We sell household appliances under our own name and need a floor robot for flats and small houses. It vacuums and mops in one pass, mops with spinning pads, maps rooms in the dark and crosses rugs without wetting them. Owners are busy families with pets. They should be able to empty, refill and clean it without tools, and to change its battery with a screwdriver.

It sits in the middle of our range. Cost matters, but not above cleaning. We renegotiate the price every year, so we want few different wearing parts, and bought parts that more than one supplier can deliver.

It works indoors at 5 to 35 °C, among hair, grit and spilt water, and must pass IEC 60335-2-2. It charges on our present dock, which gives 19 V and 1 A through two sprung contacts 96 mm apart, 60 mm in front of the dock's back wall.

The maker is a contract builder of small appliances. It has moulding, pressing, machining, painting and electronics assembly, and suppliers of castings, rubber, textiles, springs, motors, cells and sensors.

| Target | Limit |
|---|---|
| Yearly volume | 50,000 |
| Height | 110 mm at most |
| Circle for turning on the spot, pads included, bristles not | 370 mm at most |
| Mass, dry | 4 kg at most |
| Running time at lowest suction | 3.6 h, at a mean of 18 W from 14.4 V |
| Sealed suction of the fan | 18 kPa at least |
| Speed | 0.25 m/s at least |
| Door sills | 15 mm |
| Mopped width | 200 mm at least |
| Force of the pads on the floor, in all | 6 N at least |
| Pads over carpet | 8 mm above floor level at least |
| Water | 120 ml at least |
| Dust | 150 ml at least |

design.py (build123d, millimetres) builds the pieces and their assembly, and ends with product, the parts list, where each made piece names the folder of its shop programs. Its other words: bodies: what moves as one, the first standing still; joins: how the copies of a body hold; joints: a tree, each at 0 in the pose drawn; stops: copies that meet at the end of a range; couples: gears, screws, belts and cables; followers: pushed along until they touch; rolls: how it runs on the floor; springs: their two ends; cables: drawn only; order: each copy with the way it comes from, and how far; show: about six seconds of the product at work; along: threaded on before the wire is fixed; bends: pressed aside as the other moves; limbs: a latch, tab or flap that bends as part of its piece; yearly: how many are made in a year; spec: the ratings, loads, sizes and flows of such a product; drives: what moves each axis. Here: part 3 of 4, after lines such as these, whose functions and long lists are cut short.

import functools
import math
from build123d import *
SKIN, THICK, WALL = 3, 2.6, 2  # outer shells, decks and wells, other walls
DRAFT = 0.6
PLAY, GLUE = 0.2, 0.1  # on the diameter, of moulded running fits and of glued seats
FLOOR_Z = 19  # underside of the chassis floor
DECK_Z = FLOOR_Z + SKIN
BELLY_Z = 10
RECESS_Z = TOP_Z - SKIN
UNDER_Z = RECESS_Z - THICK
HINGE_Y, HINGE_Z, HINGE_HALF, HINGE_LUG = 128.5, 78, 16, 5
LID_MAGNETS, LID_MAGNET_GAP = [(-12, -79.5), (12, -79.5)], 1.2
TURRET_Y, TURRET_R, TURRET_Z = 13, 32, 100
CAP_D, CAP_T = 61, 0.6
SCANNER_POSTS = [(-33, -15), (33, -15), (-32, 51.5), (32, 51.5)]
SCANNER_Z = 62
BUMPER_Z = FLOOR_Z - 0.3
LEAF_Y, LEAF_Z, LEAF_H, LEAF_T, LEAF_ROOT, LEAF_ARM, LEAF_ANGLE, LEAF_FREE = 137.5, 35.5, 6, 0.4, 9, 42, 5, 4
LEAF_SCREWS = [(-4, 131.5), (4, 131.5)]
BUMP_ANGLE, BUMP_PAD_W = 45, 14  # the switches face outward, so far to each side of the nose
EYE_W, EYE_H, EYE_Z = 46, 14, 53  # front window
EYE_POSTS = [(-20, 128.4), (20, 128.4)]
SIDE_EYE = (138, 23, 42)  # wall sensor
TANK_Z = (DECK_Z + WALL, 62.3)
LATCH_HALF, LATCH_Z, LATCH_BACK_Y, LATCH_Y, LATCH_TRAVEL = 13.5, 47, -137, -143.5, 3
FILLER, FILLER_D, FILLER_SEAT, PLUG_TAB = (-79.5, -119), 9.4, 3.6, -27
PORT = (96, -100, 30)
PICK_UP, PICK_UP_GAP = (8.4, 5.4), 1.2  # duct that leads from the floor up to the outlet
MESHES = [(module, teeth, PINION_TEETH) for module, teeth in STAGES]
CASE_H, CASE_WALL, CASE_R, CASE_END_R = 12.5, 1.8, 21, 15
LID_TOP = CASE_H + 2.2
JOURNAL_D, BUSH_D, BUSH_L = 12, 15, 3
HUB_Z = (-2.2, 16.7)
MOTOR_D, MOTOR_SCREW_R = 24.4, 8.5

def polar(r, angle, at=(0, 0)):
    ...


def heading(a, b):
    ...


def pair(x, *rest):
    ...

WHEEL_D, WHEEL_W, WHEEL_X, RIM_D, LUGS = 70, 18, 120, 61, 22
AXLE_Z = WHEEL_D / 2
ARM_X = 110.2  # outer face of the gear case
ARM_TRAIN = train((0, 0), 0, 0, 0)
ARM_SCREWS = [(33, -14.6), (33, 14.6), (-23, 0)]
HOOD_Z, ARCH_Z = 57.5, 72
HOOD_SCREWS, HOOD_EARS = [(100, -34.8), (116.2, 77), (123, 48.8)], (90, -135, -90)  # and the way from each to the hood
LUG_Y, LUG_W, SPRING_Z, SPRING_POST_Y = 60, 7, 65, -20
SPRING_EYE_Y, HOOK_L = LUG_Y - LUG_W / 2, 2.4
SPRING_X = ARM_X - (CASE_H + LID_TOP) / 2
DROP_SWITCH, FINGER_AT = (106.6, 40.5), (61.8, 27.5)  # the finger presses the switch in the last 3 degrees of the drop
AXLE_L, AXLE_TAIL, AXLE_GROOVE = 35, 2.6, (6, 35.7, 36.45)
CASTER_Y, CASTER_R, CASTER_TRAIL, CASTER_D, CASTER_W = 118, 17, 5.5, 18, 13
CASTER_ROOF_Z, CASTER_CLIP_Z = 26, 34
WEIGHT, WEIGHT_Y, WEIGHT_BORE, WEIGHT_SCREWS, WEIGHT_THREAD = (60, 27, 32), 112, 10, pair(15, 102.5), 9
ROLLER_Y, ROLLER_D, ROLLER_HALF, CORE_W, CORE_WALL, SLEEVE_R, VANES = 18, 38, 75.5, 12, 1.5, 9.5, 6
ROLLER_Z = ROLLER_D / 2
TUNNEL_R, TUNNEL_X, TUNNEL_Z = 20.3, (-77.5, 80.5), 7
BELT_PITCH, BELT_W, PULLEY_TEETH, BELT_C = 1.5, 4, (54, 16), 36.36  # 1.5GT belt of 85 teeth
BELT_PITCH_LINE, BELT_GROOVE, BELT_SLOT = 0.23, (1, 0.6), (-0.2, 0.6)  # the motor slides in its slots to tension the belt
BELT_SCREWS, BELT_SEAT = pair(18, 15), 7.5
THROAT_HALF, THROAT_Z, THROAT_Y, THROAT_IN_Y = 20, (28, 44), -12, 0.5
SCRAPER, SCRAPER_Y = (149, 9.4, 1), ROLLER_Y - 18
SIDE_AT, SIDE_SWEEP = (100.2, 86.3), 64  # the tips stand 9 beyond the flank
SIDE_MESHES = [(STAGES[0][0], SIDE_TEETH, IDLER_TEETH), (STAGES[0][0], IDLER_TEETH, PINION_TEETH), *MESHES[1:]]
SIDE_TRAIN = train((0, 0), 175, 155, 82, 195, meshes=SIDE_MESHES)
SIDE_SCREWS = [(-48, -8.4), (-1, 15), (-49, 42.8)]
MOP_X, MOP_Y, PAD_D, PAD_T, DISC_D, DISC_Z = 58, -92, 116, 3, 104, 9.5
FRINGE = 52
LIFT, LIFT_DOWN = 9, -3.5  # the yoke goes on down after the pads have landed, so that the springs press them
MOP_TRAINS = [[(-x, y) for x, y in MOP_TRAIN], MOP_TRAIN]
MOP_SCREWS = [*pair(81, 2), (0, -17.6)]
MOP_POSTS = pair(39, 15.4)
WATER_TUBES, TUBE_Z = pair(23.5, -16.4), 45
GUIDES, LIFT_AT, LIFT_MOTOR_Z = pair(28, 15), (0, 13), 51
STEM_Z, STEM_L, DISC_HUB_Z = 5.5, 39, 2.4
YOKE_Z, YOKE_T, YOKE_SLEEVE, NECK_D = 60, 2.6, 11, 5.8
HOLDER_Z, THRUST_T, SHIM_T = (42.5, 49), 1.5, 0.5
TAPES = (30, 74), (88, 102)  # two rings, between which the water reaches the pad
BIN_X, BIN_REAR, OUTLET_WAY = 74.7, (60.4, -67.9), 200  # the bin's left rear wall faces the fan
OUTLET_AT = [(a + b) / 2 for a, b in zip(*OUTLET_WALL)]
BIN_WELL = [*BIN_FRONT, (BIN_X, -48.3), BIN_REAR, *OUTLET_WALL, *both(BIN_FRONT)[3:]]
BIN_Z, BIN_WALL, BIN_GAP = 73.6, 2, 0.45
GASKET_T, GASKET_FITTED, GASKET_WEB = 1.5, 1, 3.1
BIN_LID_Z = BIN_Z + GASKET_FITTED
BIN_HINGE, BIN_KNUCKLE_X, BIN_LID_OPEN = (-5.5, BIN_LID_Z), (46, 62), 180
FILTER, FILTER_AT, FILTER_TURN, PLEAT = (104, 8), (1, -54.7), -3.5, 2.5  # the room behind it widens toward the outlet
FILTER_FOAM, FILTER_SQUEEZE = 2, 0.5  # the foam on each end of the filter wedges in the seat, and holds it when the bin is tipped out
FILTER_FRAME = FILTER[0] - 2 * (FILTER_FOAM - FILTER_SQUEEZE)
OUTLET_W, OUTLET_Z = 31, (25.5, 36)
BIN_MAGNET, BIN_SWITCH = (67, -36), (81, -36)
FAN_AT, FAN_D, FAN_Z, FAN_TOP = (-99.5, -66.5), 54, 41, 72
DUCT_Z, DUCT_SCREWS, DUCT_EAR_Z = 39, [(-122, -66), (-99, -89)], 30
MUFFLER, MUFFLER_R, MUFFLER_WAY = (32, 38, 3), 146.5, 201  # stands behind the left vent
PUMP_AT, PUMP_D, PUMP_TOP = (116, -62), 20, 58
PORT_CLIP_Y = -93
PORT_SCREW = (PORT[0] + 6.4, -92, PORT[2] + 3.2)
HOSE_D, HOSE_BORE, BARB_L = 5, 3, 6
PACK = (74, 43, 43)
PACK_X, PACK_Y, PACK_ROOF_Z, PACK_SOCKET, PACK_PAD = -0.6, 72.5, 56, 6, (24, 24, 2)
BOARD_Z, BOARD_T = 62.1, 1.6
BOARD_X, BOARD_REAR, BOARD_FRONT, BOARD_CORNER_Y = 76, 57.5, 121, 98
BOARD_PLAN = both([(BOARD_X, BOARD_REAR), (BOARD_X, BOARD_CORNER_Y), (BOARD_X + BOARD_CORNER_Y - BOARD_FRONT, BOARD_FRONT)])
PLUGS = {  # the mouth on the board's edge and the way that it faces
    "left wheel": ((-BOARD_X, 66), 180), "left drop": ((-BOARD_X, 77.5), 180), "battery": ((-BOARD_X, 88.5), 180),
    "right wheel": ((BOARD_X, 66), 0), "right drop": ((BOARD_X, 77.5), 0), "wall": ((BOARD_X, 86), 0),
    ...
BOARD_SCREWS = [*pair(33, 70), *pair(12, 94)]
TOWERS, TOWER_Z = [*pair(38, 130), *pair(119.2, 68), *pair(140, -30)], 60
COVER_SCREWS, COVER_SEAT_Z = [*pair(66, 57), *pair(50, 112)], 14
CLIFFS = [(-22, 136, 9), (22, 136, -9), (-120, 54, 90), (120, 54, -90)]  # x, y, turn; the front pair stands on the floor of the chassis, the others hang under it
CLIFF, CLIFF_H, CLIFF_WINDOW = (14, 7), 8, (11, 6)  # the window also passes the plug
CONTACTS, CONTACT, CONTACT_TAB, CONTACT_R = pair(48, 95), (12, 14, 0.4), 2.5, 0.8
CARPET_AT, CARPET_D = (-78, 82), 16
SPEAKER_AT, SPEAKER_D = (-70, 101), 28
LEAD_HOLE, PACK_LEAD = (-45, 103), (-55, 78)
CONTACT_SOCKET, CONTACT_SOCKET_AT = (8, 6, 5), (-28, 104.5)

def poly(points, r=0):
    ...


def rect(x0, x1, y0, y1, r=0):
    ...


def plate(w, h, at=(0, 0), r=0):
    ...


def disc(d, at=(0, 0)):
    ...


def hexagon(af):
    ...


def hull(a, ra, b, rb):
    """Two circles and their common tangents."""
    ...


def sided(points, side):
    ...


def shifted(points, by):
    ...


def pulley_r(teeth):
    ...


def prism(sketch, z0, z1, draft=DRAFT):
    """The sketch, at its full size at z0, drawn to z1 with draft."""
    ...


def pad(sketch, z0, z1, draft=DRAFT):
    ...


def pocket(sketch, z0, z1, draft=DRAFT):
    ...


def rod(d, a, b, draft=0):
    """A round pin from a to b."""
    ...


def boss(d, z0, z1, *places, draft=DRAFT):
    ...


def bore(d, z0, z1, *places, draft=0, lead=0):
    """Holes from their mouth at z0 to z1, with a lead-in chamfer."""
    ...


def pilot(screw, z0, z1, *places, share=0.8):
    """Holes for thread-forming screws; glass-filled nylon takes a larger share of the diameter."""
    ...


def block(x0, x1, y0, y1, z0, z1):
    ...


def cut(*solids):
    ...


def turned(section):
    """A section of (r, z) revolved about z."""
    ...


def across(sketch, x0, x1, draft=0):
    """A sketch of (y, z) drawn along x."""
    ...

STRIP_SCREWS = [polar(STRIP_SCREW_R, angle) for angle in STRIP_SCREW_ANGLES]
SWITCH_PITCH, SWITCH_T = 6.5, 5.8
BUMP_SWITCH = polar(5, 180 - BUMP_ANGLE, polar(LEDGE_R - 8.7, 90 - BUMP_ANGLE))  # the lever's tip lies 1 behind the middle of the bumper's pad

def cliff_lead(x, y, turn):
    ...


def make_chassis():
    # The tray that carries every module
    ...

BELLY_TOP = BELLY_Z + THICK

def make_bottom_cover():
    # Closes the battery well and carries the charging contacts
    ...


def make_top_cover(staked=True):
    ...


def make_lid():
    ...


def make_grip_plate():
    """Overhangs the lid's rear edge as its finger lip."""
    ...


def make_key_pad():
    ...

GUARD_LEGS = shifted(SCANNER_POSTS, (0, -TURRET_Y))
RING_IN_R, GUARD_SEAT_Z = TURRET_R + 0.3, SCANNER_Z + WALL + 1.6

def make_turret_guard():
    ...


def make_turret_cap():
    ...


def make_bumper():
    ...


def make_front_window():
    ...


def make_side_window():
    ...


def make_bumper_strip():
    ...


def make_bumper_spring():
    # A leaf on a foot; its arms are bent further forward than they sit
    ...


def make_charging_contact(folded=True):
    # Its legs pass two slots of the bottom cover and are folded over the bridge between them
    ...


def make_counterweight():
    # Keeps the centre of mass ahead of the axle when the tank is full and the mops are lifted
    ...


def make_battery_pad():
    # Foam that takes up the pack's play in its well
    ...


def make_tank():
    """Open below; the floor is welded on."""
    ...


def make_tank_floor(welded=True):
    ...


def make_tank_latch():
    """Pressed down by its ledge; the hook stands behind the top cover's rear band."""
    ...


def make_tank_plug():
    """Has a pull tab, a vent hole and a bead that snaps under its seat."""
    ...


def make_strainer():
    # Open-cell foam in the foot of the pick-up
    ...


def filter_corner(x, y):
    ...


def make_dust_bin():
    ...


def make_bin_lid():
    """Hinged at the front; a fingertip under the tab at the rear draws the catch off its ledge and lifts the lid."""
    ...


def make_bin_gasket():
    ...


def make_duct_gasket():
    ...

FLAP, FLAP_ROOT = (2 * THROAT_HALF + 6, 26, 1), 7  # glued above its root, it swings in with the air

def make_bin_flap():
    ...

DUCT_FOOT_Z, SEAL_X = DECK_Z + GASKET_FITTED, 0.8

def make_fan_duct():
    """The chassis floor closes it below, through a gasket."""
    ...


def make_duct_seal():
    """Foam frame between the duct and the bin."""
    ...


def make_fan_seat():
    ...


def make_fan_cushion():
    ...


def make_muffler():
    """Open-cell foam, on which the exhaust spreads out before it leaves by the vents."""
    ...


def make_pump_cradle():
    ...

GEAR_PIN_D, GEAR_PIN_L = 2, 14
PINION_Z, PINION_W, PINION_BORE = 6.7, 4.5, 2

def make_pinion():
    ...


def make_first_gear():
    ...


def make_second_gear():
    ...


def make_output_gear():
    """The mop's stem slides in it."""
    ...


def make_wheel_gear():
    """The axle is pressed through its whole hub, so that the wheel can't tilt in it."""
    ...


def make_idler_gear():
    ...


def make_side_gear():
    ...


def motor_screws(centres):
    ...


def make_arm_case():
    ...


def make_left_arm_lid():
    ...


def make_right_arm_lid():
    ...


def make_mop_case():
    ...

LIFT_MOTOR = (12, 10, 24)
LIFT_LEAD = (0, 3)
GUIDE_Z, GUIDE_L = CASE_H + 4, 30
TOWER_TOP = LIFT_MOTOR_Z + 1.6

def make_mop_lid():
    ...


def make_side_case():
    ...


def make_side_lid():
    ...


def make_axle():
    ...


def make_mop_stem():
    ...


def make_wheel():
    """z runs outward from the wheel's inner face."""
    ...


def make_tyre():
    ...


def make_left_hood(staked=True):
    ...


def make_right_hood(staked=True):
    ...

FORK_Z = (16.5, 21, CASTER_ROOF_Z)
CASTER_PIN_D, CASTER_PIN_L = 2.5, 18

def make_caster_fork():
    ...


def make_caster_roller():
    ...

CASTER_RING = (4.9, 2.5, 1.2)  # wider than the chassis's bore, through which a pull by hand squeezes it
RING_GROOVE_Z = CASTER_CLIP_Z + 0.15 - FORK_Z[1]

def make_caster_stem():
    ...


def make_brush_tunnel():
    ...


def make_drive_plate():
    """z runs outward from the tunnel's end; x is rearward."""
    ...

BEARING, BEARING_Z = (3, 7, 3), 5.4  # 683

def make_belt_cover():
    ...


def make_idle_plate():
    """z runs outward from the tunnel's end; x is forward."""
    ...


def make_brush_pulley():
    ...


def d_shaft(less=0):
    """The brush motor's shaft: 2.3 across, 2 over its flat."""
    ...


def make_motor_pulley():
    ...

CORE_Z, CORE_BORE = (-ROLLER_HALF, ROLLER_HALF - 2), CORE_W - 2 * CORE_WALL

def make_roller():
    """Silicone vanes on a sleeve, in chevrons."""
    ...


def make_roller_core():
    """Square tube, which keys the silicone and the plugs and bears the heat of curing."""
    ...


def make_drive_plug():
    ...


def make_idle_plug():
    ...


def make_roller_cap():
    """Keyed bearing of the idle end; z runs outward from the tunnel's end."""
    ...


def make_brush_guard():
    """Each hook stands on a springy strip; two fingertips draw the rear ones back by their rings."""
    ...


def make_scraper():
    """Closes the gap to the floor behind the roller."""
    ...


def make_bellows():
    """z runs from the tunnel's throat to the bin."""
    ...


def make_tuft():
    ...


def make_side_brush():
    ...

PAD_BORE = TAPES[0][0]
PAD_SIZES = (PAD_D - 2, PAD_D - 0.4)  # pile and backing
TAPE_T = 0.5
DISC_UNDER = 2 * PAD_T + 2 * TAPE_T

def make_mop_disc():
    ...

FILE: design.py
def fringe(d):
    """Corners of a round of chenille with its fingers."""
    step = 360 / FRINGE
    return [polar(r, step * (k + at)) for k in range(FRINGE) for r, at in ((d / 2 - 5, -0.25), (d / 2, -0.235), (d / 2, 0.235), (d / 2 - 5, 0.25))]


def pad_layer(d):
    with BuildPart() as layer:
        pad(poly(fringe(d)), 0, PAD_T, 0)
        bore(PAD_BORE, 0, PAD_T)
    return layer.part


def make_pad_pile():
    return pad_layer(PAD_SIZES[0])


def make_pad_backing():
    return pad_layer(PAD_SIZES[1])


def make_mop_holder():
    # Holds the stem by its magnet, at any angle, and hangs in the yoke
    low, top = HOLDER_Z
    tip = STEM_Z + STEM_L
    with BuildPart() as holder:
        boss(13, low, top)
        boss(NECK_D, top, YOKE_Z + YOKE_T)
        bore(9.5, low, tip, lead=0.6)
        bore(6 + GLUE, tip, tip + 3)
        pilot(2.9, YOKE_Z + YOKE_T, top)
    return holder.part


NUT_AF, NUT_L = 5.5, 5


def lead_nut(thread=3):
    """Hexagonal, with a groove that the yoke is moulded into."""
    with BuildPart() as nut:
        pad(hexagon(NUT_AF), 0, NUT_L, 0)
        pocket(disc(8) - disc(4.4), 1.7, 3.3, 0)
        if thread:
            bore(thread, 0, NUT_L)
    return nut.part


def make_lift_yoke():
    # Lifts both holders; its two ribs stop on the motor's tower, close beside the nut
    top = YOKE_Z + YOKE_T
    rear, front = LIFT_AT[1] - 4.6, LIFT_AT[1] + 6.6
    with BuildPart() as yoke:
        pad(rect(-42, 42, rear, front), YOKE_Z, top, 0)
        for side in (-1, 1):
            pad(hull((side * 40, LIFT_AT[1] + 1), 5.6, (side * MOP_X, 0), 7), YOKE_Z, top, 0)
        for y in (rear + 0.9, front - 0.9):
            pad(plate(80, 1.8, (0, y)), YOKE_Z, TOWER_TOP - LIFT_DOWN)
        boss(7.4, YOKE_Z, YOKE_Z - YOKE_SLEEVE, *GUIDES)
        boss(NUT_AF + 3.5, YOKE_Z, top - NUT_L, LIFT_AT, draft=0)
        bore(3.42, YOKE_Z - YOKE_SLEEVE, top, *GUIDES, draft=DRAFT, lead=0.4)
        cut(lead_nut(0).moved(Location((*LIFT_AT, top - NUT_L))))
        bore(NECK_D + 0.3, YOKE_Z, top, *pair(MOP_X, 0), lead=0.3)
    return yoke.part


# Springs: wire, outer diameter, active coils, free length and fitted length

WHEEL_SPRING = (0.7, 6, 42, 41, SPRING_EYE_Y - SPRING_POST_Y)
MOP_SPRING = (0.6, 9, 4, 11.2, YOKE_Z - HOLDER_Z[1] - THRUST_T - SHIM_T)
LATCH_SPRING = (0.6, 8, 7, 23, TANK_Z[1] - 1.7 - LATCH_Z + LATCH_TRAVEL)


def coil(wire, outer, coils, free, fitted):
    with BuildPart() as spring:
        with BuildSketch():
            Circle(outer / 2)
            Circle(outer / 2 - wire, mode=Mode.SUBTRACT)
        extrude(amount=fitted)
    return spring.part


def make_wheel_spring():
    return coil(*WHEEL_SPRING)


def make_mop_spring():
    return coil(*MOP_SPRING)


def make_latch_spring():
    return coil(*LATCH_SPRING)


def make_main_board():
    # Lies over the battery well
    with BuildPart() as board:
        pad(poly(BOARD_PLAN), 0, BOARD_T, 0)
        bore(2.7, 0, BOARD_T, *BOARD_SCREWS)
        # pegs of the fan's Micro-Fit socket
        mouth, facing = PLUGS["fan"]
        bore(3, 0, BOARD_T, *[polar(aside, facing + 90, polar(-4.9, facing, mouth)) for aside in (-2.35, 2.35)])
        # pins of the battery's VH socket
        mouth, facing = PLUGS["battery"]
        bore(1.7, 0, BOARD_T, *[polar(3.96 * k, facing + 90, polar(-13.5, facing, mouth)) for k in (-1, 0, 1)])
    return board.part


# Bought parts and units


def screw(d, length, head, height, point):
    with BuildPart() as pan:
        tip = [(0, -length), (0.1 * d, -length), (d / 2, point - length)] if point > 1 else [(0, -length), (d / 2 - point, -length), (d / 2, point - length)]
        add(turned([*tip, (d / 2, 0), (head / 2, 0), (head / 2, 0.55 * height), (0.32 * head, height), (0, height)]))
        cut(*[block(-a, a, -b, b, 0.45 * height, height) for a, b in ((0.24 * head, 0.06 * head), (0.06 * head, 0.24 * head))])
    return pan.part


def ring(outer, inner, length):
    with BuildPart() as part:
        boss(outer, 0, length, draft=0)
        if inner:
            bore(inner, 0, length)
    return part.part


def e_clip(groove, outer, thickness):
    with BuildPart() as clip:
        pad(disc(outer) - disc(groove) - poly([(0, -0.41 * groove), (outer, -0.7 * groove), (outer, 0.7 * groove), (0, 0.41 * groove)]), 0, thickness, 0)
    return clip.part


def ridged_pin(d, length, ridged):
    """Three ridges at the end z = 0 bite into the plastic."""
    with BuildPart() as pin:
        boss(d, 0, length, draft=0)
        boss(0.3, 0, ridged, *[polar(d / 2 - 0.07, 120 * k) for k in range(3)], draft=0)
    return pin.part


def make_tank_valve():
    with BuildPart() as valve:
        add(turned([(1.9, 1), (4.2, 1), (4.2, 0), (3.15, 0), (3.15, -2.3), (3.4, -2.3), (2.6, -5), (1.35, -5), (1.35, 0.4)]))
    return valve.part


def motor_can(d, length, boss_d, shaft_d, screw_r, encoder=False, boss_h=1.5):
    """The face is on z = 0, the can below it."""
    with BuildPart() as can:
        add(turned([(0, -length), (d / 2 - 0.8, -length), (d / 2 - 0.3, 3 - length), (d / 2, 3 - length), (d / 2, -0.8), (d / 2 - 0.8, 0), (boss_d / 2, 0), (boss_d / 2, boss_h), (0, boss_h)]))
        boss(6.4, -length, -length - 1.5, draft=0)
        add([block(x - 0.25, x + 0.25, -1, 1, -length, -length - 2.5) for x in (-d / 2 + 3.5, d / 2 - 3.5)])
        if encoder:
            boss(d - 1, -length - 2, -length - 3, draft=0)
        bore(shaft_d + 0.06, boss_h, -length - 3)
        bore(2.5, 0, -3.6, *pair(screw_r, 0))
    return can.part


def motor_shaft(d, length, out, encoder=False, flat=False):
    """Its tail stands out of the can, and bears on the anvil while the pinion is pressed on."""
    with BuildPart() as shaft:
        boss(d, -length - (6.5 if encoder else 2), out, draft=0)
        if flat:
            pocket(disc(2 * d) - d_shaft(), 2.4, out, 0)
        else:
            boss(d + 0.04, out - PINION_W, out, draft=0)
        if encoder:
            boss(13, -length - 3.6, -length - 6, draft=0)  # eight-pole magnet
    return shaft.part


MOTOR_L, SIDE_MOTOR, BRUSH_MOTOR = 30.8, (32, 19.5), (27.7, 37.8)
SHAFT_OUT = LID_TOP - PINION_Z


def make_lift_motor():
    w, h, length = LIFT_MOTOR
    with BuildPart() as motor:
        pad(plate(w, h), 0, -9, 0)
        pad(disc(w) & plate(w, h), -9, -length, 0)
        add([block(x - 0.2, x + 0.2, -0.7, 0.7, -length, -length - 1.5) for x in (-4, 4)])
        boss(4, 0, 0.8, draft=0)
        bore(3.06, 0.8, -6)
        bore(1.6, 0, -2.2, *pair(4.5, 0))
    return motor.part


def make_scanner_base():
    """z = 0 under its ears. The belt from its motor runs inside the cover."""
    motor_at = (43, 12)
    with BuildPart() as base:
        pad(hull((0, 0), 30, motor_at, 13), 0, 9, 0)
        for at in GUARD_LEGS:
            pad(hull((0, 0), 12, at, 4.4), 0, WALL, 0)
        boss(MOTOR_D, 0, -13, motor_at, draft=0)
        boss(44, 0, -6, draft=0)
        bore(20.1, 9, 2)
        bore(3.2, 0, WALL, *GUARD_LEGS)
    return base.part


def make_scanner_head():
    with BuildPart() as head:
        boss(20, 2, 10, draft=0)
        boss(54, 10, 33.5, draft=1)
        cut(*[rod(d, (x, 30, 26), (x, 20, 26)) for x, d in ((-10, 5), (9, 8))])
    return head.part


FAN_OUTLET, FAN_MOUTH = (-27.5, 13.5), (21, 15.4)


def make_fan():
    """Volute with its inlet neck below, outlet toward -x, motor and driver on top."""
    top = FAN_TOP - FAN_Z
    with BuildPart() as fan:
        boss(FAN_D, 0, 20, draft=0)
        fillet(fan.edges().filter_by(GeomType.CIRCLE), 3)
        add(across(plate(FAN_MOUTH[0] + 3, FAN_MOUTH[1] + 3, (FAN_OUTLET[1], 10)), FAN_OUTLET[0], 0))
        boss(23, 0, -5, draft=0)
        boss(36, 20, top - 3, draft=0)
        boss(24, top - 3, top, draft=0)
        bore(FAN_D - 4, 2, 18)
        cut(across(plate(*FAN_MOUTH, (FAN_OUTLET[1], 10)), FAN_OUTLET[0], -4))
        bore(21, -5, 2)
        bore(4.06, 18, 26)
    return fan.part


def make_impeller():
    with BuildPart() as impeller:
        boss(44, 13, 15, draft=0)
        boss(4, 15, 26, draft=0)
        add([prism(poly([(7, -0.4), (20.8, 6.5), (20.4, 7.2), (6.6, 0.3)]), 13, 4, 0).rotate(Axis.Z, 40 * k) for k in range(9)])
    return impeller.part


PUMP_INLET_Z, BARB_D = 52, HOSE_BORE + 0.4


def make_pump():
    """Motor below, head above; inlet toward -x, outlet on top."""
    with BuildPart() as pump:
        boss(PUMP_D, DECK_Z + WALL, PUMP_TOP - 13, draft=0)
        boss(PUMP_D + 1, PUMP_TOP - 13, PUMP_TOP, draft=0)
        add(rod(BARB_D, (0, 0, PUMP_INLET_Z), (-16, 0, PUMP_INLET_Z)))
        boss(6, PUMP_TOP, PUMP_TOP + 5, draft=0)
        bore(BARB_D - 0.02, PUMP_TOP + 5, PUMP_INLET_Z - 2)
        cut(rod(2, (-16, 0, PUMP_INLET_Z), (0, 0, PUMP_INLET_Z)))
    return pump.part


TEE_Z = 68.5


def make_tee():
    with BuildPart() as tee:
        ends = [(0, 0, -10), (-3 - BARB_L, 0, 0), (0, -3 - BARB_L, 0)]
        add([block(-2.5, 2.5, -2.5, 2.5, -2.5, 2.5), *[rod(BARB_D, (0, 0, 0), end) for end in ends]])
        cut(block(-1.2, 1.2, -1.2, 1.2, -1.2, 1.2), *[rod(2, (0, 0, 0), end) for end in ends])
    return tee.part


def make_nozzle():
    """z = 0 at its neck; its point enters the tank's valve."""
    with BuildPart() as nozzle:
        add(turned([(0.8, -2.4 - BARB_L), (BARB_D / 2, -2.4 - BARB_L), (BARB_D / 2, -2.4), (3.2, -2.4), (3.2, -1.25), (2.02, -1.25), (2.02, 1.25), (3.2, 1.25), (3.2, 2.4), (1.52, 2.4), (1.52, 11), (1.1, 12), (0.8, 12)]))
    return nozzle.part


def hose(*corners):
    with BuildPart() as tube:
        with BuildLine() as path:
            FilletPolyline(*corners, radius=1.5 * HOSE_D)
        with BuildSketch(Plane(corners[0], z_dir=Vector(corners[1]) - Vector(corners[0]))):
            Circle(HOSE_D / 2)
            Circle(HOSE_BORE / 2, mode=Mode.SUBTRACT)
        sweep(path=path.line)
    return tube.part


def make_suction_hose():
    x, y = PUMP_AT
    return hose((PORT[0], PORT_CLIP_Y + 2.5, PORT[2]), (PORT[0], -74, PORT[2]), (87, y, PUMP_INLET_Z), (x - PUMP_D / 2 - 0.7, y, PUMP_INLET_Z))


def mop_hose(side, *corners):
    x, y = shifted(WATER_TUBES, (0, MOP_Y))[side > 0]
    return hose(*[(*corner, TEE_Z) for corner in (*corners, (x, y))], (x, y, TUBE_Z - BARB_L + 0.2))


def make_left_hose():
    x, y = PUMP_AT
    return mop_hose(-1, (x, y - 3), (x, -80), (80, -116), (-10, -116))


def make_right_hose():
    x, y = PUMP_AT
    return mop_hose(1, (x - 3, y), (96, y), (76, MOP_Y + WATER_TUBES[1][1]))


def make_battery():
    with BuildPart() as pack:
        add(across(plate(PACK[1], PACK[2], (0, PACK[2] / 2), 10.5), -PACK[0] / 2, PACK[0] / 2))
        add(block(-PACK[0] / 2 - PACK_SOCKET, -PACK[0] / 2, PACK_LEAD[1] - PACK_Y - 6, PACK_LEAD[1] - PACK_Y + 6, 0.4, 5.8))  # its socket, reached from below
    return pack.part


def make_filter():
    length, deep = FILTER_FRAME, FILTER[1]
    low, top = DECK_Z + BIN_WALL, BIN_Z
    count = int((length - 6) / PLEAT)
    folds = [poly([(x + dx - PLEAT / 2 + 0.2, side * deep / 2), (x + dx, -side * (deep / 2 - 1)), (x + dx + PLEAT / 2 - 0.2, side * deep / 2)])
             for x in [(k - (count - 1) / 2) * PLEAT for k in range(count)] for side, dx in ((-1, -PLEAT / 4), (1, PLEAT / 4))]
    with BuildPart() as pleats:
        pad(plate(length, deep - GLUE), low, top, 0)
        cut(*[prism(fold, low + 3, top - 3, 0) for fold in folds])
    return pleats.part


def make_filter_edge():
    """Closed-cell foam on one end of the filter's frame, drawn at its free thickness."""
    with BuildPart() as foam:
        pad(plate(FILTER_FOAM, FILTER[1] - GLUE), DECK_Z + BIN_WALL, BIN_Z, 0)
    return foam.part


def make_contact_socket():
    """Takes a two-pin PH plug from -x."""
    with BuildPart() as socket:
        pad(plate(*CONTACT_SOCKET[:2]), 0, CONTACT_SOCKET[2], 0)
    return socket.part


def make_cliff_sensor():
    with BuildPart() as sensor:
        pad(plate(*CLIFF), 0, -CLIFF_H, 0)
        bore(4, -CLIFF_H, 1 - CLIFF_H, *pair(3, 0))
    return sensor.part


def make_front_sensor():
    """Two line lasers, a camera and the dock receiver, looking along +y."""
    with BuildPart() as sensor:
        pad(rect(-16, 16, 130, 142), EYE_Z - 7, EYE_Z + 6, 0)
        pad(rect(-23, 23, 126, 134), EYE_Z - 7, EYE_Z - 5, 0)
        cut(*[rod(d, (x, 142, EYE_Z), (x, 140, EYE_Z)) for x, d in ((-11, 4), (0, 7), (11, 4))])
        bore(2.5, EYE_Z - 7, EYE_Z - 5, *EYE_POSTS)
    return sensor.part


def make_wall_sensor():
    height = SIDE_EYE[2] - DECK_Z
    with BuildPart() as sensor:
        pad(plate(6, 12), 0, height + 5, 0)
        cut(*[rod(3.5, (3, y, height), (2, y, height)) for y in (-2.6, 2.6)])
    return sensor.part


def make_bin_switch():
    with BuildPart() as switch:
        pad(plate(4, 10), 0, 10, 0)
    return switch.part


def make_speaker():
    with BuildPart() as speaker:
        add(turned([(0, 1.8), (SPEAKER_D / 2 - 2, 0.6), (SPEAKER_D / 2 - 2, 0), (SPEAKER_D / 2, 0), (SPEAKER_D / 2, 3), (7, 3), (7, 5), (0, 5)]))
    return speaker.part


LEVER_AT, LEVER_L, LEVER_FREE, LEVER_TRAVEL = (-5.4, 5.3), 10.8, 12.5, 10.5


def make_switch():
    with BuildPart() as case:
        pad(rect(-6.4, 6.4, -1.5, 5), 0, SWITCH_T, 0)
        bore(2, 0, SWITCH_T, *pair(SWITCH_PITCH / 2, 0))
        boss(2, 0, SWITCH_T, LEVER_AT, draft=0)
        bore(2.1, 1.2, SWITCH_T - 1.2, LEVER_AT)
        bore(0.9, 0, SWITCH_T, LEVER_AT)
        add([block(x - 0.25, x + 0.25, -5, -1.5, 2.3, 3.5) for x in (-5.08, 0, 5.08)])
    return case.part


def make_switch_lever():
    with BuildPart() as lever:
        pad(disc(1.2) + rect(0, LEVER_L, -0.15, 0.15), 1.3, SWITCH_T - 1.3, 0)
        boss(0.8, 0.2, SWITCH_T - 0.2, draft=0)
    return lever.part


def make_belt():
    big, small = [pulley_r(teeth) for teeth in PULLEY_TEETH]
    with BuildPart() as belt:
        pad(hull((0, 0), big + 0.35, (0, BELT_C), small + 0.35) - hull((0, 0), big - BELT_PITCH_LINE, (0, BELT_C), small - BELT_PITCH_LINE), 0, BELT_W, 0)
    return belt.part


# Places


def at(x, y, z, rx=0, ry=0, rz=0):
    return Location((x, y, z), (rx, ry, rz))


def spot(frame, x=0, y=0, z=0):
    return [round(v, 3) for v in (frame * at(x, y, z)).position]


def way(frame, z=1):
    return [round(v, 6) + 0 for v in Plane(frame).z_dir * z]


def phases(centres, meshes):
    """The turn of each gear at which its teeth lie in the gaps of the one before."""
    turns = [0]
    for (_, driven, driver), a, b in zip(meshes, centres, centres[1:]):
        turns.append((heading(b, a) + 180 / driver - (turns[-1] - heading(a, b)) * driven / driver) % (360 / driver))
    return turns


SIDES = {-1: "left", 1: "right"}
ARMS = [Location(Plane((side * ARM_X, 0, AXLE_Z), x_dir=(0, 1, 0), z_dir=(-side, 0, 0))) for side in SIDES]
MOP_CASE, SIDE_CASE = at(0, MOP_Y, DECK_Z), at(*SIDE_AT, DECK_Z)
TRAINS = {"left wheel": (ARMS[0], ARM_TRAIN, MESHES), "right wheel": (ARMS[1], ARM_TRAIN, MESHES), "left mop": (MOP_CASE, MOP_TRAINS[0], MESHES), "right mop": (MOP_CASE, MOP_TRAINS[1], MESHES),
          "side brush": (SIDE_CASE, SIDE_TRAIN, SIDE_MESHES)}
GEARS = [[frame * at(*centre, 0, rz=turn) for centre, turn in zip(centres, phases(centres, meshes))] for frame, centres, meshes in TRAINS.values()]
MOTORS = [frame * at(*centres[-1], LID_TOP, rz=heading(*motor_screws(centres))) * at(0, 0, 0, rx=180) for frame, centres, _ in TRAINS.values()]
DRIVE_END = Location(Plane((TUNNEL_X[0], ROLLER_Y, ROLLER_Z), x_dir=(0, -1, 0), z_dir=(-1, 0, 0)))
IDLE_END = Location(Plane((TUNNEL_X[1], ROLLER_Y, ROLLER_Z), x_dir=(0, 1, 0), z_dir=(1, 0, 0)))
ROLLER = Location(Plane((0, ROLLER_Y, ROLLER_Z), x_dir=(0, 0, 1), z_dir=(1, 0, 0)))
BRUSH_MOTOR_AT = DRIVE_END * at(0, BELT_C, 0)
WHEELS = [Location(Plane((side * (WHEEL_X - WHEEL_W / 2), 0, AXLE_Z), x_dir=(0, 1, 0), z_dir=(side, 0, 0))) for side in SIDES]
MOPS = pair(MOP_X, MOP_Y)
LIFT_XY = (LIFT_AT[0], MOP_Y + LIFT_AT[1])
SWITCHES = [at(-DROP_SWITCH[0], DROP_SWITCH[1], HOOD_Z + WALL), at(*DROP_SWITCH, HOOD_Z + WALL + SWITCH_T, ry=180),
            at(-BUMP_SWITCH[0], BUMP_SWITCH[1], UNDER_Z, rz=BUMP_ANGLE) * at(0, 0, 0, ry=180), at(*BUMP_SWITCH, UNDER_Z - SWITCH_T, rz=-BUMP_ANGLE)]
LEVERS = [place * at(*LEVER_AT, 0, rz=LEVER_FREE) for place in SWITCHES]
BIN_LEAN = math.tan(math.radians(DRAFT))
OUTLET = at(*OUTLET_AT, 0, rz=OUTLET_WAY)

FLAP_Z = THROAT_Z[1] + 8 - FLAP[1] / 2
FLAP_Y = BIN_WELL[0][1] - BIN_GAP - BIN_WALL - (BIN_Z - FLAP_Z) * BIN_LEAN
CLIFF_TOPS = [DECK_Z + CLIFF_H] * 2 + [FLOOR_Z] * 2
SCREW_TOP = YOKE_Z + YOKE_T
LATCH_FOOT = LATCH_Z - LATCH_TRAVEL - WALL

if __name__ == "__main__":
    large_screw, small_screw = screw(2.9, 9.5, 5.5, 2.4, 2.3), screw(2.2, 6.5, 4.2, 1.8, 1.8)
    case_screw, motor_screw, lift_screw = screw(2.2, 9.5, 4.2, 1.8, 1.8), screw(2.5, 5, 5, 2.1, 0.3), screw(1.6, 3, 3.2, 1.3, 0.2)
    pinion, first_gear, second_gear, output_gear, wheel_gear = make_pinion(), make_first_gear(), make_second_gear(), make_output_gear(), make_wheel_gear()
    arm_case, axle, wheel, tyre, wheel_spring = make_arm_case(), make_axle(), make_wheel(), make_tyre(), make_wheel_spring()
    mop_stem, mop_disc, pad_pile, pad_backing, holder, mop_spring = make_mop_stem(), make_mop_disc(), make_pad_pile(), make_pad_backing(), make_mop_holder(), make_mop_spring()
    wheel_motor, wheel_rotor = motor_can(MOTOR_D, MOTOR_L, 6.2, 2, MOTOR_SCREW_R, True), motor_shaft(2, MOTOR_L, SHAFT_OUT, True)
    mop_motor, mop_rotor = motor_can(MOTOR_D, MOTOR_L, 6.2, 2, MOTOR_SCREW_R), motor_shaft(2, MOTOR_L, SHAFT_OUT)
    bush, gear_pin, guide_pin, hinge_pin = ring(BUSH_D, JOURNAL_D, BUSH_L), ring(GEAR_PIN_D, 0, GEAR_PIN_L), ridged_pin(3, GUIDE_L, 6), ridged_pin(2, 10, 4.5)
    magnet, washer, thrust_washer, shim = ring(6, 0, 3), ring(9, 3.2, 0.8), ring(12, 6.2, THRUST_T), ring(12, 6, SHIM_T)
    inner_tape, outer_tape = [ring(outer, inner, TAPE_T) for inner, outer in TAPES]
    axle_clip, weight_screw = e_clip(AXLE_GROOVE[0], 12, 0.7), screw(3, 16, 5.6, 2.4, 0.3)
    tuft, contact, cliff_sensor, switch, lever = make_tuft(), make_charging_contact(), make_cliff_sensor(), make_switch(), make_switch_lever()
    assembly = Compound(children=[
        at(0, 0, 0) * make_chassis(),  # Chassis-1
        at(0, 0, 0) * make_top_cover(),  # Top cover-1
        at(0, 0, 0) * make_bottom_cover(),  # Bottom cover-1
        at(0, 0, 0) * make_lid(),  # Lid-1
        at(0, 0, 0) * make_grip_plate(),  # Grip plate-1
        *[at(side * (HINGE_HALF + HINGE_LUG), HINGE_Y, HINGE_Z, ry=-side * 90) * hinge_pin for side in SIDES],  # Hinge pin
        *[at(side * (BIN_KNUCKLE_X[1] + HINGE_LUG), *BIN_HINGE, ry=-side * 90) * hinge_pin for side in SIDES],  # Hinge pin
        at(0, 0, 0) * make_key_pad(),  # Key pad-1
        at(0, TURRET_Y, 0) * make_turret_guard(),  # Turret guard-1
        at(0, TURRET_Y, TURRET_Z - CAP_T) * make_turret_cap(),  # Turret cap-1
        at(0, TURRET_Y, SCANNER_Z) * make_scanner_base(),  # Scanner base-1
        at(0, TURRET_Y, SCANNER_Z) * make_scanner_head(),  # Scanner head-1
        at(0, 0, 0) * make_bumper(),  # Bumper-1
        at(0, 0, 0) * make_bumper_strip(),  # Bumper strip-1
        at(0, 0, 0) * make_front_window(),  # Front window-1
        at(0, 0, 0) * make_side_window(),  # Side window-1
        at(0, 0, 0) * make_bumper_spring(),  # Bumper spring-1
        at(0, 0, 0) * make_tank(),  # Tank-1
        at(0, 0, 0) * make_tank_floor(),  # Tank floor-1
        at(0, 0, 0) * make_tank_latch(),  # Tank latch-1
        at(0, LATCH_Y, LATCH_Z - LATCH_TRAVEL) * make_latch_spring(),  # Latch spring-1
        at(*FILLER, TANK_Z[1]) * make_tank_plug(),  # Tank plug-1
        at(*PORT, rx=-90) * make_tank_valve(),  # Tank valve-1
        at(PORT[0], PORT[1] - WALL - PICK_UP[1] / 2, TANK_Z[0]) * make_strainer(),  # Strainer-1
        at(PORT[0], PORT_CLIP_Y, PORT[2], rx=90) * make_nozzle(),  # Inlet nozzle-1
        at(*PUMP_AT, DECK_Z) * make_pump_cradle(),  # Pump cradle-1
        at(*PUMP_AT, 0) * make_pump(),  # Pump-1
        at(*PUMP_AT, TEE_Z) * make_tee(),  # Hose tee-1
        at(0, 0, 0) * make_suction_hose(),  # Suction hose-1
        at(0, 0, 0) * make_left_hose(),  # Left hose-1
        at(0, 0, 0) * make_right_hose(),  # Right hose-1
        at(0, 0, 0) * make_dust_bin(),  # Dust bin-1
        at(0, 0, 0) * make_bin_lid(),  # Bin lid-1
        at(0, 0, BIN_LID_Z - GASKET_T) * make_bin_gasket(),  # Bin gasket-1
        at(0, FLAP_Y, FLAP_Z, rx=90 - DRAFT) * make_bin_flap(),  # Bin flap-1
        at(*FILTER_AT, 0, rz=FILTER_TURN) * make_filter(),  # Filter-1
        *[at(*filter_corner(side * (FILTER_FRAME + FILTER_FOAM) / 2, 0), 0, rz=FILTER_TURN) * make_filter_edge() for side in SIDES],  # Filter edge
        at(0, 0, 0) * make_fan_duct(),  # Fan duct-1
        at(0, 0, DECK_Z) * make_duct_gasket(),  # Duct gasket-1
        OUTLET * Location(Plane((SEAL_X, 0, sum(OUTLET_Z) / 2), x_dir=(0, 1, 0), z_dir=(-1, 0, 0))) * make_duct_seal(),  # Duct seal-1
        at(*FAN_AT, FAN_Z) * make_fan_seat(),  # Fan seat-1
        at(*FAN_AT, FAN_Z) * make_fan(),  # Fan-1
        at(*FAN_AT, FAN_Z) * make_impeller(),  # Impeller-1
        at(*FAN_AT, FAN_TOP) * make_fan_cushion(),  # Fan cushion-1
        at(0, 0, 0, rz=MUFFLER_WAY) * Location(Plane((MUFFLER_R - MUFFLER[2] / 2, 0, DECK_Z + MUFFLER[1] / 2), x_dir=(0, 1, 0), z_dir=(1, 0, 0))) * make_muffler(),  # Muffler-1
        *[frame * arm_case for frame in ARMS],  # Arm case
        ARMS[0] * make_left_arm_lid(),  # Left arm lid-1
        ARMS[1] * make_right_arm_lid(),  # Right arm lid-1
        at(0, 0, 0) * make_left_hood(),  # Left hood-1
        at(0, 0, 0) * make_right_hood(),  # Right hood-1
        *[frame * at(0, 0, HUB_Z[1] + 0.1, rx=180) * axle for frame in ARMS],  # Axle
        *[frame * at(0, 0, HUB_Z[1] + 0.1, rx=180) * at(0, 0, AXLE_GROOVE[2] - 0.7) * axle_clip for frame in ARMS],  # Axle clip
        *[place * wheel for place in WHEELS],  # Wheel
        *[place * tyre for place in WHEELS],  # Tyre
        *[at(side * SPRING_X, SPRING_POST_Y, SPRING_Z, rx=-90) * wheel_spring for side in SIDES],  # Wheel spring
        *[gears[0] * wheel_gear for gears in GEARS[:2]],  # Wheel gear
        *[gears[0] * output_gear for gears in GEARS[2:4]],  # Output gear
        GEARS[4][0] * make_side_gear(),  # Side gear-1
        GEARS[4][1] * make_idler_gear(),  # Idler gear-1
        *[gears[-3] * second_gear for gears in GEARS],  # Second gear
        *[gears[-2] * first_gear for gears in GEARS],  # First gear
        *[gears[-1] * at(0, 0, PINION_Z) * pinion for gears in GEARS],  # Pinion
        *[place * gear_pin for gears in GEARS for place in gears[1:-1]],  # Gear pin
        *[gears[0] * at(0, 0, z) * bush for gears in GEARS for z in (WALL - BUSH_L, CASE_H)],  # Bush
        DRIVE_END * at(0, 0, WALL - BUSH_L) * bush,  # Bush-11
        *[place * wheel_motor for place in MOTORS[:2]],  # Wheel motor
        *[place * wheel_rotor for place in MOTORS[:2]],  # Wheel rotor
        *[place * mop_motor for place in MOTORS[2:4]],  # Mop motor
        *[place * mop_rotor for place in MOTORS[2:4]],  # Mop rotor
        MOTORS[4] * motor_can(*SIDE_MOTOR, 6.2, 2, MOTOR_SCREW_R),  # Side motor-1
        MOTORS[4] * motor_shaft(2, SIDE_MOTOR[1], SHAFT_OUT),  # Side rotor-1
        *[place * at(x, 0, LID_TOP - CASE_H) * motor_screw for place in MOTORS for x in (-MOTOR_SCREW_R, MOTOR_SCREW_R)],  # Motor screw
        *[BRUSH_MOTOR_AT * at(x, 0, WALL) * motor_screw for x in (-8, 8)],  # Motor screw
        MOP_CASE * make_mop_case(),  # Mop case-1
        MOP_CASE * make_mop_lid(),  # Mop lid-1
        SIDE_CASE * make_side_case(),  # Side case-1
        SIDE_CASE * make_side_lid(),  # Side lid-1
        at(*SIDE_AT, 0) * make_side_brush(),  # Side brush-1
        *[at(*SIDE_AT, 0, rz=120 * k) * tuft for k in range(3)],  # Tuft
        *[at(*mop, STEM_Z) * mop_stem for mop in MOPS],  # Mop stem
        *[at(*mop, 0) * mop_disc for mop in MOPS],  # Mop disc
        *[at(*mop, DISC_UNDER - TAPE_T) * inner_tape for mop in MOPS],  # Inner hook tape
        *[at(*mop, DISC_UNDER - TAPE_T) * outer_tape for mop in MOPS],  # Outer hook tape
        *[at(*mop, DISC_UNDER - 2 * TAPE_T) * inner_tape for mop in MOPS],  # Inner loop tape
        *[at(*mop, DISC_UNDER - 2 * TAPE_T) * outer_tape for mop in MOPS],  # Outer loop tape
        *[at(*mop, PAD_T, rz=180 / FRINGE) * pad_backing for mop in MOPS],  # Pad backing
        *[at(*mop, 0) * pad_pile for mop in MOPS],  # Pad pile
        *[at(*mop, 0) * holder for mop in MOPS],  # Mop holder
        *[at(*mop, STEM_Z + STEM_L) * magnet for mop in MOPS],  # Magnet
        at(*BIN_MAGNET, DECK_Z + BIN_WALL) * magnet,  # Magnet-3
        *[at(*seat, z) * magnet for z in (RECESS_Z, RECESS_Z - LID_MAGNET_GAP - 3) for seat in LID_MAGNETS],  # Magnet
        *[at(*mop, HOLDER_Z[1]) * thrust_washer for mop in MOPS],  # Thrust washer
        *[at(*mop, HOLDER_Z[1] + THRUST_T) * shim for mop in MOPS],  # Spring seat
        *[at(*mop, YOKE_Z - MOP_SPRING[4]) * mop_spring for mop in MOPS],  # Mop spring
        *[at(*mop, SCREW_TOP) * washer for mop in MOPS],  # Washer
        at(0, LATCH_Y, LATCH_FOOT, rx=180) * washer,  # Washer-3
        at(*PORT_SCREW) * washer,  # Washer-4
        at(0, MOP_Y, 0) * make_lift_yoke(),  # Lift yoke-1
        *[MOP_CASE * at(*guide, GUIDE_Z) * guide_pin for guide in GUIDES],  # Guide pin
        at(*LIFT_XY, LIFT_MOTOR_Z) * make_lift_motor(),  # Lift motor-1
        at(*LIFT_XY, LIFT_MOTOR_Z - 6) * ring(3, 0, 27),  # Lead screw-1
        at(*LIFT_XY, SCREW_TOP - NUT_L) * lead_nut(),  # Lead nut-1
        *[at(x, y, TOWER_TOP) * lift_screw for x, y in pair(4.5, LIFT_XY[1])],  # Lift motor screw
        at(0, 0, 0) * make_brush_tunnel(),  # Brush tunnel-1
        DRIVE_END * make_drive_plate(),  # Drive plate-1
        DRIVE_END * make_belt_cover(),  # Belt cover-1
        IDLE_END * make_idle_plate(),  # Idle plate-1
        DRIVE_END * make_brush_pulley(),  # Brush pulley-1
        DRIVE_END * at(0, 0, BEARING_Z) * ring(4.3, BEARING[0], BEARING[2]),  # Bearing inner ring-1
        DRIVE_END * at(0, 0, BEARING_Z) * ring(BEARING[1], 4.4, BEARING[2]),  # Bearing outer ring-1
        BRUSH_MOTOR_AT * at(0, 0, 2.7) * make_motor_pulley(),  # Motor pulley-1
        DRIVE_END * at(0, 0, 3.5) * make_belt(),  # Belt-1
        BRUSH_MOTOR_AT * motor_can(*BRUSH_MOTOR, 10, 2.3, 8, boss_h=2),  # Brush motor-1
        BRUSH_MOTOR_AT * motor_shaft(2.3, BRUSH_MOTOR[1], 8.5, flat=True),  # Brush rotor-1
        ROLLER * make_roller(),  # Roller-1
        ROLLER * make_roller_core(),  # Roller core-1
        ROLLER * at(0, 0, CORE_Z[0], rx=180) * make_drive_plug(),  # Drive plug-1
        ROLLER * at(0, 0, CORE_Z[1]) * make_idle_plug(),  # Idle plug-1
        IDLE_END * make_roller_cap(),  # Roller cap-1
        at(0, 0, 0) * make_brush_guard(),  # Brush guard-1
        at(-0.65, SCRAPER_Y, SCRAPER[1] / 2 + 0.1, rx=-90) * make_scraper(),  # Scraper-1
        at(0, THROAT_Y + 3, sum(THROAT_Z) / 2, rx=90) * make_bellows(),  # Bellows-1
        at(0, CASTER_Y, 0) * make_caster_fork(),  # Caster fork-1
        at(0, CASTER_Y - CASTER_TRAIL, CASTER_D / 2, ry=90) * make_caster_roller(),  # Caster roller-1
        at(-CASTER_PIN_L / 2, CASTER_Y - CASTER_TRAIL, CASTER_D / 2, ry=90) * ridged_pin(CASTER_PIN_D, CASTER_PIN_L, 2.2),  # Caster pin-1
        at(0, CASTER_Y, FORK_Z[1]) * make_caster_stem(),  # Caster stem-1
        at(0, CASTER_Y, FORK_Z[1] + RING_GROOVE_Z) * ring(*CASTER_RING),  # Caster ring-1
        at(0, 0, CASTER_ROOF_Z + WALL) * make_counterweight(),  # Counterweight-1
        at(PACK_X, PACK_Y, BELLY_TOP) * make_battery(),  # Battery-1
        at(PACK_X + PACK[0] / 2, PACK_Y, BELLY_TOP + PACK[2] / 2 + 3, ry=90) * make_battery_pad(),  # Battery pad-1
        at(0, 0, BOARD_Z) * make_main_board(),  # Main board-1
        *[at(x, y, BELLY_Z) * contact for x, y in CONTACTS],  # Charging contact
        at(*CONTACT_SOCKET_AT, BELLY_TOP) * make_contact_socket(),  # Contact socket-1
        *[at(x, y, z, rz=turn) * cliff_sensor for (x, y, turn), z in zip(CLIFFS, CLIFF_TOPS)],  # Cliff sensor
        at(*CARPET_AT, FLOOR_Z - 8) * ring(CARPET_D, 0, 8),  # Carpet sensor-1
        at(0, 0, 0) * make_front_sensor(),  # Front sensor-1
        at(*SIDE_EYE[:2], DECK_Z) * make_wall_sensor(),  # Wall sensor-1
        at(*BIN_SWITCH, DECK_Z) * make_bin_switch(),  # Bin switch-1
        at(*SPEAKER_AT, DECK_Z) * make_speaker(),  # Speaker-1
        *[place * switch for place in SWITCHES],  # Switch
        *[place * lever for place in LEVERS],  # Switch lever
        *[at(*tower, TOWER_Z - WALL, rx=180) * large_screw for tower in TOWERS],  # Cover screw
        *[at(*ear, AXLE_Z + WALL) * large_screw for side in SIDES for ear in sided(HOOD_SCREWS, side)],  # Hood screw
        *[at(*post, GUARD_SEAT_Z) * large_screw for post in SCANNER_POSTS],  # Scanner screw
        *[MOP_CASE * at(*post, LID_TOP) * large_screw for post in MOP_POSTS],  # Mop case screw
        *[at(*mop, SCREW_TOP + 0.8) * large_screw for mop in MOPS],  # Holder screw
        at(0, LATCH_Y, LATCH_FOOT - 0.8, rx=180) * large_screw,  # Latch screw-1
        at(*PORT_SCREW) * at(0, 0, 0.8) * large_screw,  # Nozzle screw-1
        *[at(*hole, FLOOR_Z, rx=180) * weight_screw for hole in WEIGHT_SCREWS],  # Weight screw
        *[frame * at(*ear, LID_TOP) * case_screw for frame in ARMS for ear in ARM_SCREWS],  # Case screw
        *[MOP_CASE * at(*ear, LID_TOP) * case_screw for ear in MOP_SCREWS],  # Case screw
        *[SIDE_CASE * at(*ear, LID_TOP) * case_screw for ear in SIDE_SCREWS],  # Case screw
        *[at(*hole, BUMPER_Z - WALL, rx=180) * case_screw for hole in STRIP_SCREWS],  # Strip screw
        *[at(*hole, COVER_SEAT_Z - 1.6, rx=180) * small_screw for hole in COVER_SCREWS],  # Bottom screw
        *[at(*hole, BOARD_Z + BOARD_T) * small_screw for hole in BOARD_SCREWS],  # Board screw
        *[DRIVE_END * at(*hole, BELT_SEAT + 1.6) * small_screw for hole in BELT_SCREWS],  # Belt cover screw
        *[at(*hole, DUCT_EAR_Z + WALL) * small_screw for hole in DUCT_SCREWS],  # Duct screw
        *[at(*hole, LEAF_Z + LEAF_T) * small_screw for hole in LEAF_SCREWS],  # Spring screw
        *[at(*hole, EYE_Z - 5) * small_screw for hole in EYE_POSTS],  # Sensor screw
    ])


# Leads

PLUG_Z = BOARD_Z + 4
HIGH_Z = UNDER_Z - 2.6  # leads that cross over motors and springs
UNDERFLOOR_Z = 15.7
SIDE_TAG = tuple(max((spot(MOTORS[4], x, 0, -SIDE_MOTOR[1] - 1.5) for x in (3.5 - SIDE_MOTOR[0] / 2, SIDE_MOTOR[0] / 2 - 3.5)), key=lambda tag: tag[1]))
LIFT_TAG_Z = LIFT_MOTOR_Z - LIFT_MOTOR[2] - 1.3
BUMP_TAG = polar(4.8, 180 - BUMP_ANGLE, polar(4, 270 - BUMP_ANGLE, BUMP_SWITCH))
CORES = ("red", "black", "yellow", "white", "blue")


def bundle(d, cores, points, end="chassis", radius=0, first=0):
    """Cores side by side, d across, round each corner with a radius of over 3 d unless it is given."""
    ways = [(b - a).normalized() for a, b in zip(points, points[1:])]
    core = d / (1 + 1 / math.sin(math.pi / cores)) if cores > 1 else d
    cables = []
    for k in range(cores):
        off = (Vector(0, 0, 1).cross(ways[0]) * (d - core) / 2).rotate(Axis((0, 0, 0), ways[0]), 360 * k / cores)
        through = [("chassis", points[0] + off, ways[0])]
        for corner, before, after in zip(points[1:], ways, ways[1:]):
            bend = before.get_angle(after)
            reach = (radius or 3.2 * d) * math.tan(math.radians(bend) / 2)
            through.append(("chassis", corner - before * reach + off, before))
            off = off.rotate(Axis((0, 0, 0), before.cross(after)), bend)
            through.append(("chassis", corner + after * reach + off, after))
        through.append((end, points[-1] + off, ways[-1]))
        cables.append({"d": round(core, 1), "finish": f"{CORES[first + k]} plastic",
                       "through": [[body, [round(v, 2) for v in place], [round(v, 3) for v in along]] for body, place, along in through]})
    return cables


def lead(name, d, cores, *corners, out=8, aside=0, side=1, **more):
    """From its plug straight out, then from corner to corner; a single number is a corner above or below the last."""
    mouth, facing = PLUGS[name]
    start = polar(aside, facing + 90, mouth)
    points = [Vector(*start, PLUG_Z), Vector(*polar(out, facing, start), PLUG_Z)]
    for corner in corners:
        points.append(Vector(side * corner[0], *corner[1:]) if isinstance(corner, tuple) else Vector(points[-1].X, points[-1].Y, corner))
    return bundle(d, cores, points, **more)


def down_through(hole, z, end=FLOOR_Z):
    return (*hole, z), (*hole, end)


CABLES = [
    *lead("battery", 5.2, 3, 44, *down_through((PACK_LEAD[0] - 1, PACK_LEAD[1]), 44, UNDERFLOOR_Z), (PACK_X - PACK[0] / 2 - PACK_SOCKET, PACK_LEAD[1], UNDERFLOOR_Z), out=11, radius=10),  # AWG 16
    *lead("fan", 4.1, 4, (-82, 45, HIGH_Z), (-104, 45, HIGH_Z), (-104, -28, HIGH_Z), (-104, -49, 66), out=12, radius=10),  # AWG 20
    *lead("main brush", 2.2, 2, (-46, 48, 46), (-38.4, 39, 56), (-38.4, 29.4, 56), out=6, radius=5, end="brush float"),  # hangs in a loop, so that the brush floats freely
    *lead("side brush", 2, 2, (61, 126, SIDE_TAG[2]), SIDE_TAG, out=9),
    *lead("scanner", 2.4, 5, (20, 40.5, 66.5), out=8),
    *lead("front sensor", 2, 4, EYE_Z + 6, out=15),
    *lead("wall", 1.8, 3, (104, 80, 70), (112, 60, 70), (136.2, 40, 62), *down_through((136.5, SIDE_EYE[1]), 62, SIDE_EYE[2] + 5), out=12),
    *lead("carpet", 1.8, 3, 33, *down_through(CARPET_AT, 33), out=9),
    *lead("speaker", 1.6, 2, 37, *down_through(polar(3, 60, SPEAKER_AT), 37, DECK_Z + 5)),
    *lead("left front cliff", 1.8, 3, *down_through(cliff_lead(*CLIFFS[0]), 60, CLIFF_TOPS[0]), out=4),
    *lead("right front cliff", 1.8, 3, CLIFF_TOPS[1], out=cliff_lead(*CLIFFS[1])[1] - BOARD_FRONT),
    # its loop draws down through the hole, so that the bottom cover can be held aside and plugged in
    *lead("contacts", 2.4, 2, (-31, 127.5, 50), (-40, 117, 46), (-58, 116, 46), (-58, LEAD_HOLE[1], 44), *down_through(LEAD_HOLE, 40, UNDERFLOOR_Z),
          (CONTACT_SOCKET_AT[0] - CONTACT_SOCKET[0] / 2, CONTACT_SOCKET_AT[1], UNDERFLOOR_Z), out=6, radius=5),
    # the rear harness runs between the bin's well and the right wheel hood
    *lead("rear harness", 1.5, 2, (79.5, 14, PLUG_Z), (79.5, -50, PLUG_Z), (67.5, -101, HIGH_Z), (16, -101, HIGH_Z), *down_through((0, MOP_Y + LIFT_LEAD[1]), HIGH_Z, LIFT_TAG_Z), (3, MOP_Y + LIFT_AT[1], LIFT_TAG_Z), aside=-8, out=8),
    *lead("rear harness", 2, 2, (82, 16, PLUG_Z), (82, -50, PLUG_Z), (70, -103.5, HIGH_Z), (-10, -103.5, HIGH_Z), (-20, -101.8, 69.5), aside=-4, out=8),
    *lead("rear harness", 2, 2, (84.5, 18, PLUG_Z), (84.5, -50, PLUG_Z), (73, -103, 68.7), (21.5, -101.8, 68.7), out=8),
    *lead("rear harness", 1.5, 2, (87, 20, PLUG_Z), (87, -16, PLUG_Z), *down_through(BIN_SWITCH, 42, DECK_Z + 10), aside=4, out=8),
    *lead("rear harness", 2, 2, (89.5, 22, PLUG_Z), (89.5, -36, PLUG_Z), (94, -46, 41), (*polar(PUMP_D / 2, 144, PUMP_AT), 41), aside=8, out=8),
]
for side, hand in SIDES.items():
    CABLES += [
        *lead(f"{hand} wheel", 2.4, 5, (85, 77, 47), (62.2, 77, 41), (62.2, 65, 39), out=9, end=f"{hand} arm", side=side),
        *lead(f"{hand} drop", 1.5, 2, (DROP_SWITCH[0], 72, 68.6), *down_through((DROP_SWITCH[0], DROP_SWITCH[1] - 3.4), 68.6, 63), side=side),
        *lead(f"{hand} bump", 1.5, 2, (56, 127, HIGH_Z), (*BUMP_TAG, HIGH_Z), out=6, side=side),
        *lead(f"{hand} side cliff", 1.8, 3, (111.5, 80, PLUG_Z), (111.5, 64, PLUG_Z), *down_through(cliff_lead(*CLIFFS[3]), PLUG_Z), out=11, side=side),
    ]
TAB_X, TAB_Y, TAB_Z = CONTACTS[1][0] - CONTACT[0] / 2 + 1, CONTACTS[1][1] + 1.5, BELLY_TOP + CONTACT[2] + 0.5
for side, run in ((-1, []), (1, [(30, TAB_Y, UNDERFLOOR_Z)])):  # the socket's two tails
    x = CONTACT_SOCKET_AT[0] + side
    corners = [(x, CONTACT_SOCKET_AT[1] - CONTACT_SOCKET[1] / 2, UNDERFLOOR_Z), (x, TAB_Y, UNDERFLOOR_Z), *run, (side * TAB_X, TAB_Y, TAB_Z)]
    CABLES += bundle(1.2, 1, [Vector(corner) for corner in corners], first=side > 0)


def made(material, finish, *names, **more):
    return {name: {"folder": name.lower().replace(" ", "_"), "material": material, "finish": finish, **more} for name in names}


def bought(what, material, finish, **grams):
    return {name.replace("_", " "): {"bought": what, "material": material, "finish": finish, "grams": mass} for name, mass in grams.items()}


def standard(what, *names):
    return {name: {"bought": what} for name in names}


def tapped(d, pitch, x, depth):
    return [{"male": False, "d": d, "pitch": pitch, "from": [side * x, 0, 0], "to": [side * x, 0, -depth]} for side in SIDES]


def copies(name, *numbers):
    return [f"{name}-{n}" for n in numbers]


def upto(name, last, first=1):
    return copies(name, *range(first, last + 1))


HEPA = "pleated HEPA filter with mesh pre-filter, in a foam-edged frame 105 x 50 x 8"
BLACK, GLOSS, BLUE, WHITE = "#1a1a1a plastic", "#121110 plastic", "#0b76a3 plastic", "white plastic"
PIECES = {
    **made("PC-ABS", GLOSS, "Top cover", "Bumper", "Turret guard"),
    **made("PC", "#2a2521 plastic", "Lid"),
    **made("PC-ABS", BLACK, "Chassis", "Bottom cover", "Bumper strip", "Fan duct", "Wheel", "Mop disc", "Brush tunnel", "Drive plate", "Idle plate", "Belt cover"),
    **made("PA6-GF30", BLACK, "Arm case", "Left arm lid", "Right arm lid", "Mop case", "Mop lid", "Side case", "Side lid", "Left hood", "Right hood"),
    **made("ABS", "#d9cbc4 paint", "Grip plate"),
    **made("PC", BLUE, "Tank", "Tank floor", "Brush guard"),
    **made("PC", "clear", "Dust bin", "Bin lid"),
    **made("PC", "#200a0a plastic", "Front window", "Side window"),
    **made("acetal (POM)", WHITE, "First gear", "Second gear", "Output gear", "Wheel gear", "Idler gear", "Side gear", "Brush pulley", "Motor pulley", "Lift yoke", "Roller cap"),
    **made("acetal (POM)", BLACK, "Tank latch"),
    **made("PA6", BLACK, "Caster fork", "Caster roller", "Mop holder", "Drive plug", "Idle plug"),
    **made("PP", BLACK, "Side brush"),
    **made("aluminium 6061-T6", "aluminium", "Roller core"),
    **made("mild steel S235", "zinc steel", "Counterweight"),
    **made("silicone", "#12606e rubber", "Key pad", "Roller"),
    **made("silicone", "#1590b8 rubber", "Tank plug"),
    **made("rubber CR", "black rubber", "Bin flap", "Scraper"),
    **made("rubber EPDM", "black rubber", "Bellows", "Fan seat", "Pump cradle"),
    **made("TPE", "black rubber", "Tyre"),
    **made("foam", "dark grey foam", "Duct seal", "Duct gasket", "Bin gasket", "Fan cushion", "Muffler", "Battery pad", "Strainer"),
    **made("fabric", "#7fdbe0 fabric", "Pad pile", "Pad backing"),
    **made("aluminium 5052-H32", "aluminium", "Turret cap"),
    **made("stainless spring steel 301", "stainless steel", "Bumper spring", flexible=True),
    **made("phosphor bronze", "gold", "Charging contact"),
    **made("brass C360", "brass", "Pinion"),
    **made("stainless steel 430", "stainless steel", "Axle", "Mop stem", "Caster stem"),
    **made("spring steel", "zinc steel", "Wheel spring"),
    **made("stainless steel 304", "stainless steel", "Mop spring", "Latch spring"),
    **made("FR4", "green", "Main board"),
    **bought("brushed DC motor 370, 14.4 V 4 W, 4400 rpm at 7.5 mN m, knurled shaft, with Hall encoder and suppression capacitors", "steel", "zinc steel", Wheel_motor=58, Wheel_rotor=5),
    **bought("brushed DC motor 370, 14.4 V 5 W, 9150 rpm at 5 mN m, knurled shaft, with PTC protector and suppression capacitors", "steel", "zinc steel", Mop_motor=54, Mop_rotor=1),
    **bought("brushed DC motor 500, 14.4 V 1.5 W, 4030 rpm at 2 mN m, knurled shaft, with PTC protector and suppression capacitors", "steel", "zinc steel", Side_motor=44, Side_rotor=1),
    **bought("brushed DC motor 385, 14.4 V 9 W, 4725 rpm at 19 mN m, D shaft 8.5 long, with PTC protector and suppression capacitors", "steel", "zinc steel", Brush_motor=76, Brush_rotor=2),
    **bought("micro metal gear motor N20, 12 V, 500 rpm, with M3 lead screw and nut", "steel", "zinc steel", Lift_motor=8.5, Lead_screw=1.5, Lead_nut=0.5),
    **bought("laser distance scanner 360 degrees, 5 V 1.5 W, 300 rpm, with motor and belt", "ABS", "#0d5468 plastic", Scanner_base=110, Scanner_head=45),
    **bought("brushless DC motor 14.4 V 65 W, 72000 rpm, with driver, impeller and volute, 20 kPa", "PBT-GF30", WHITE, Fan=150, Impeller=10),
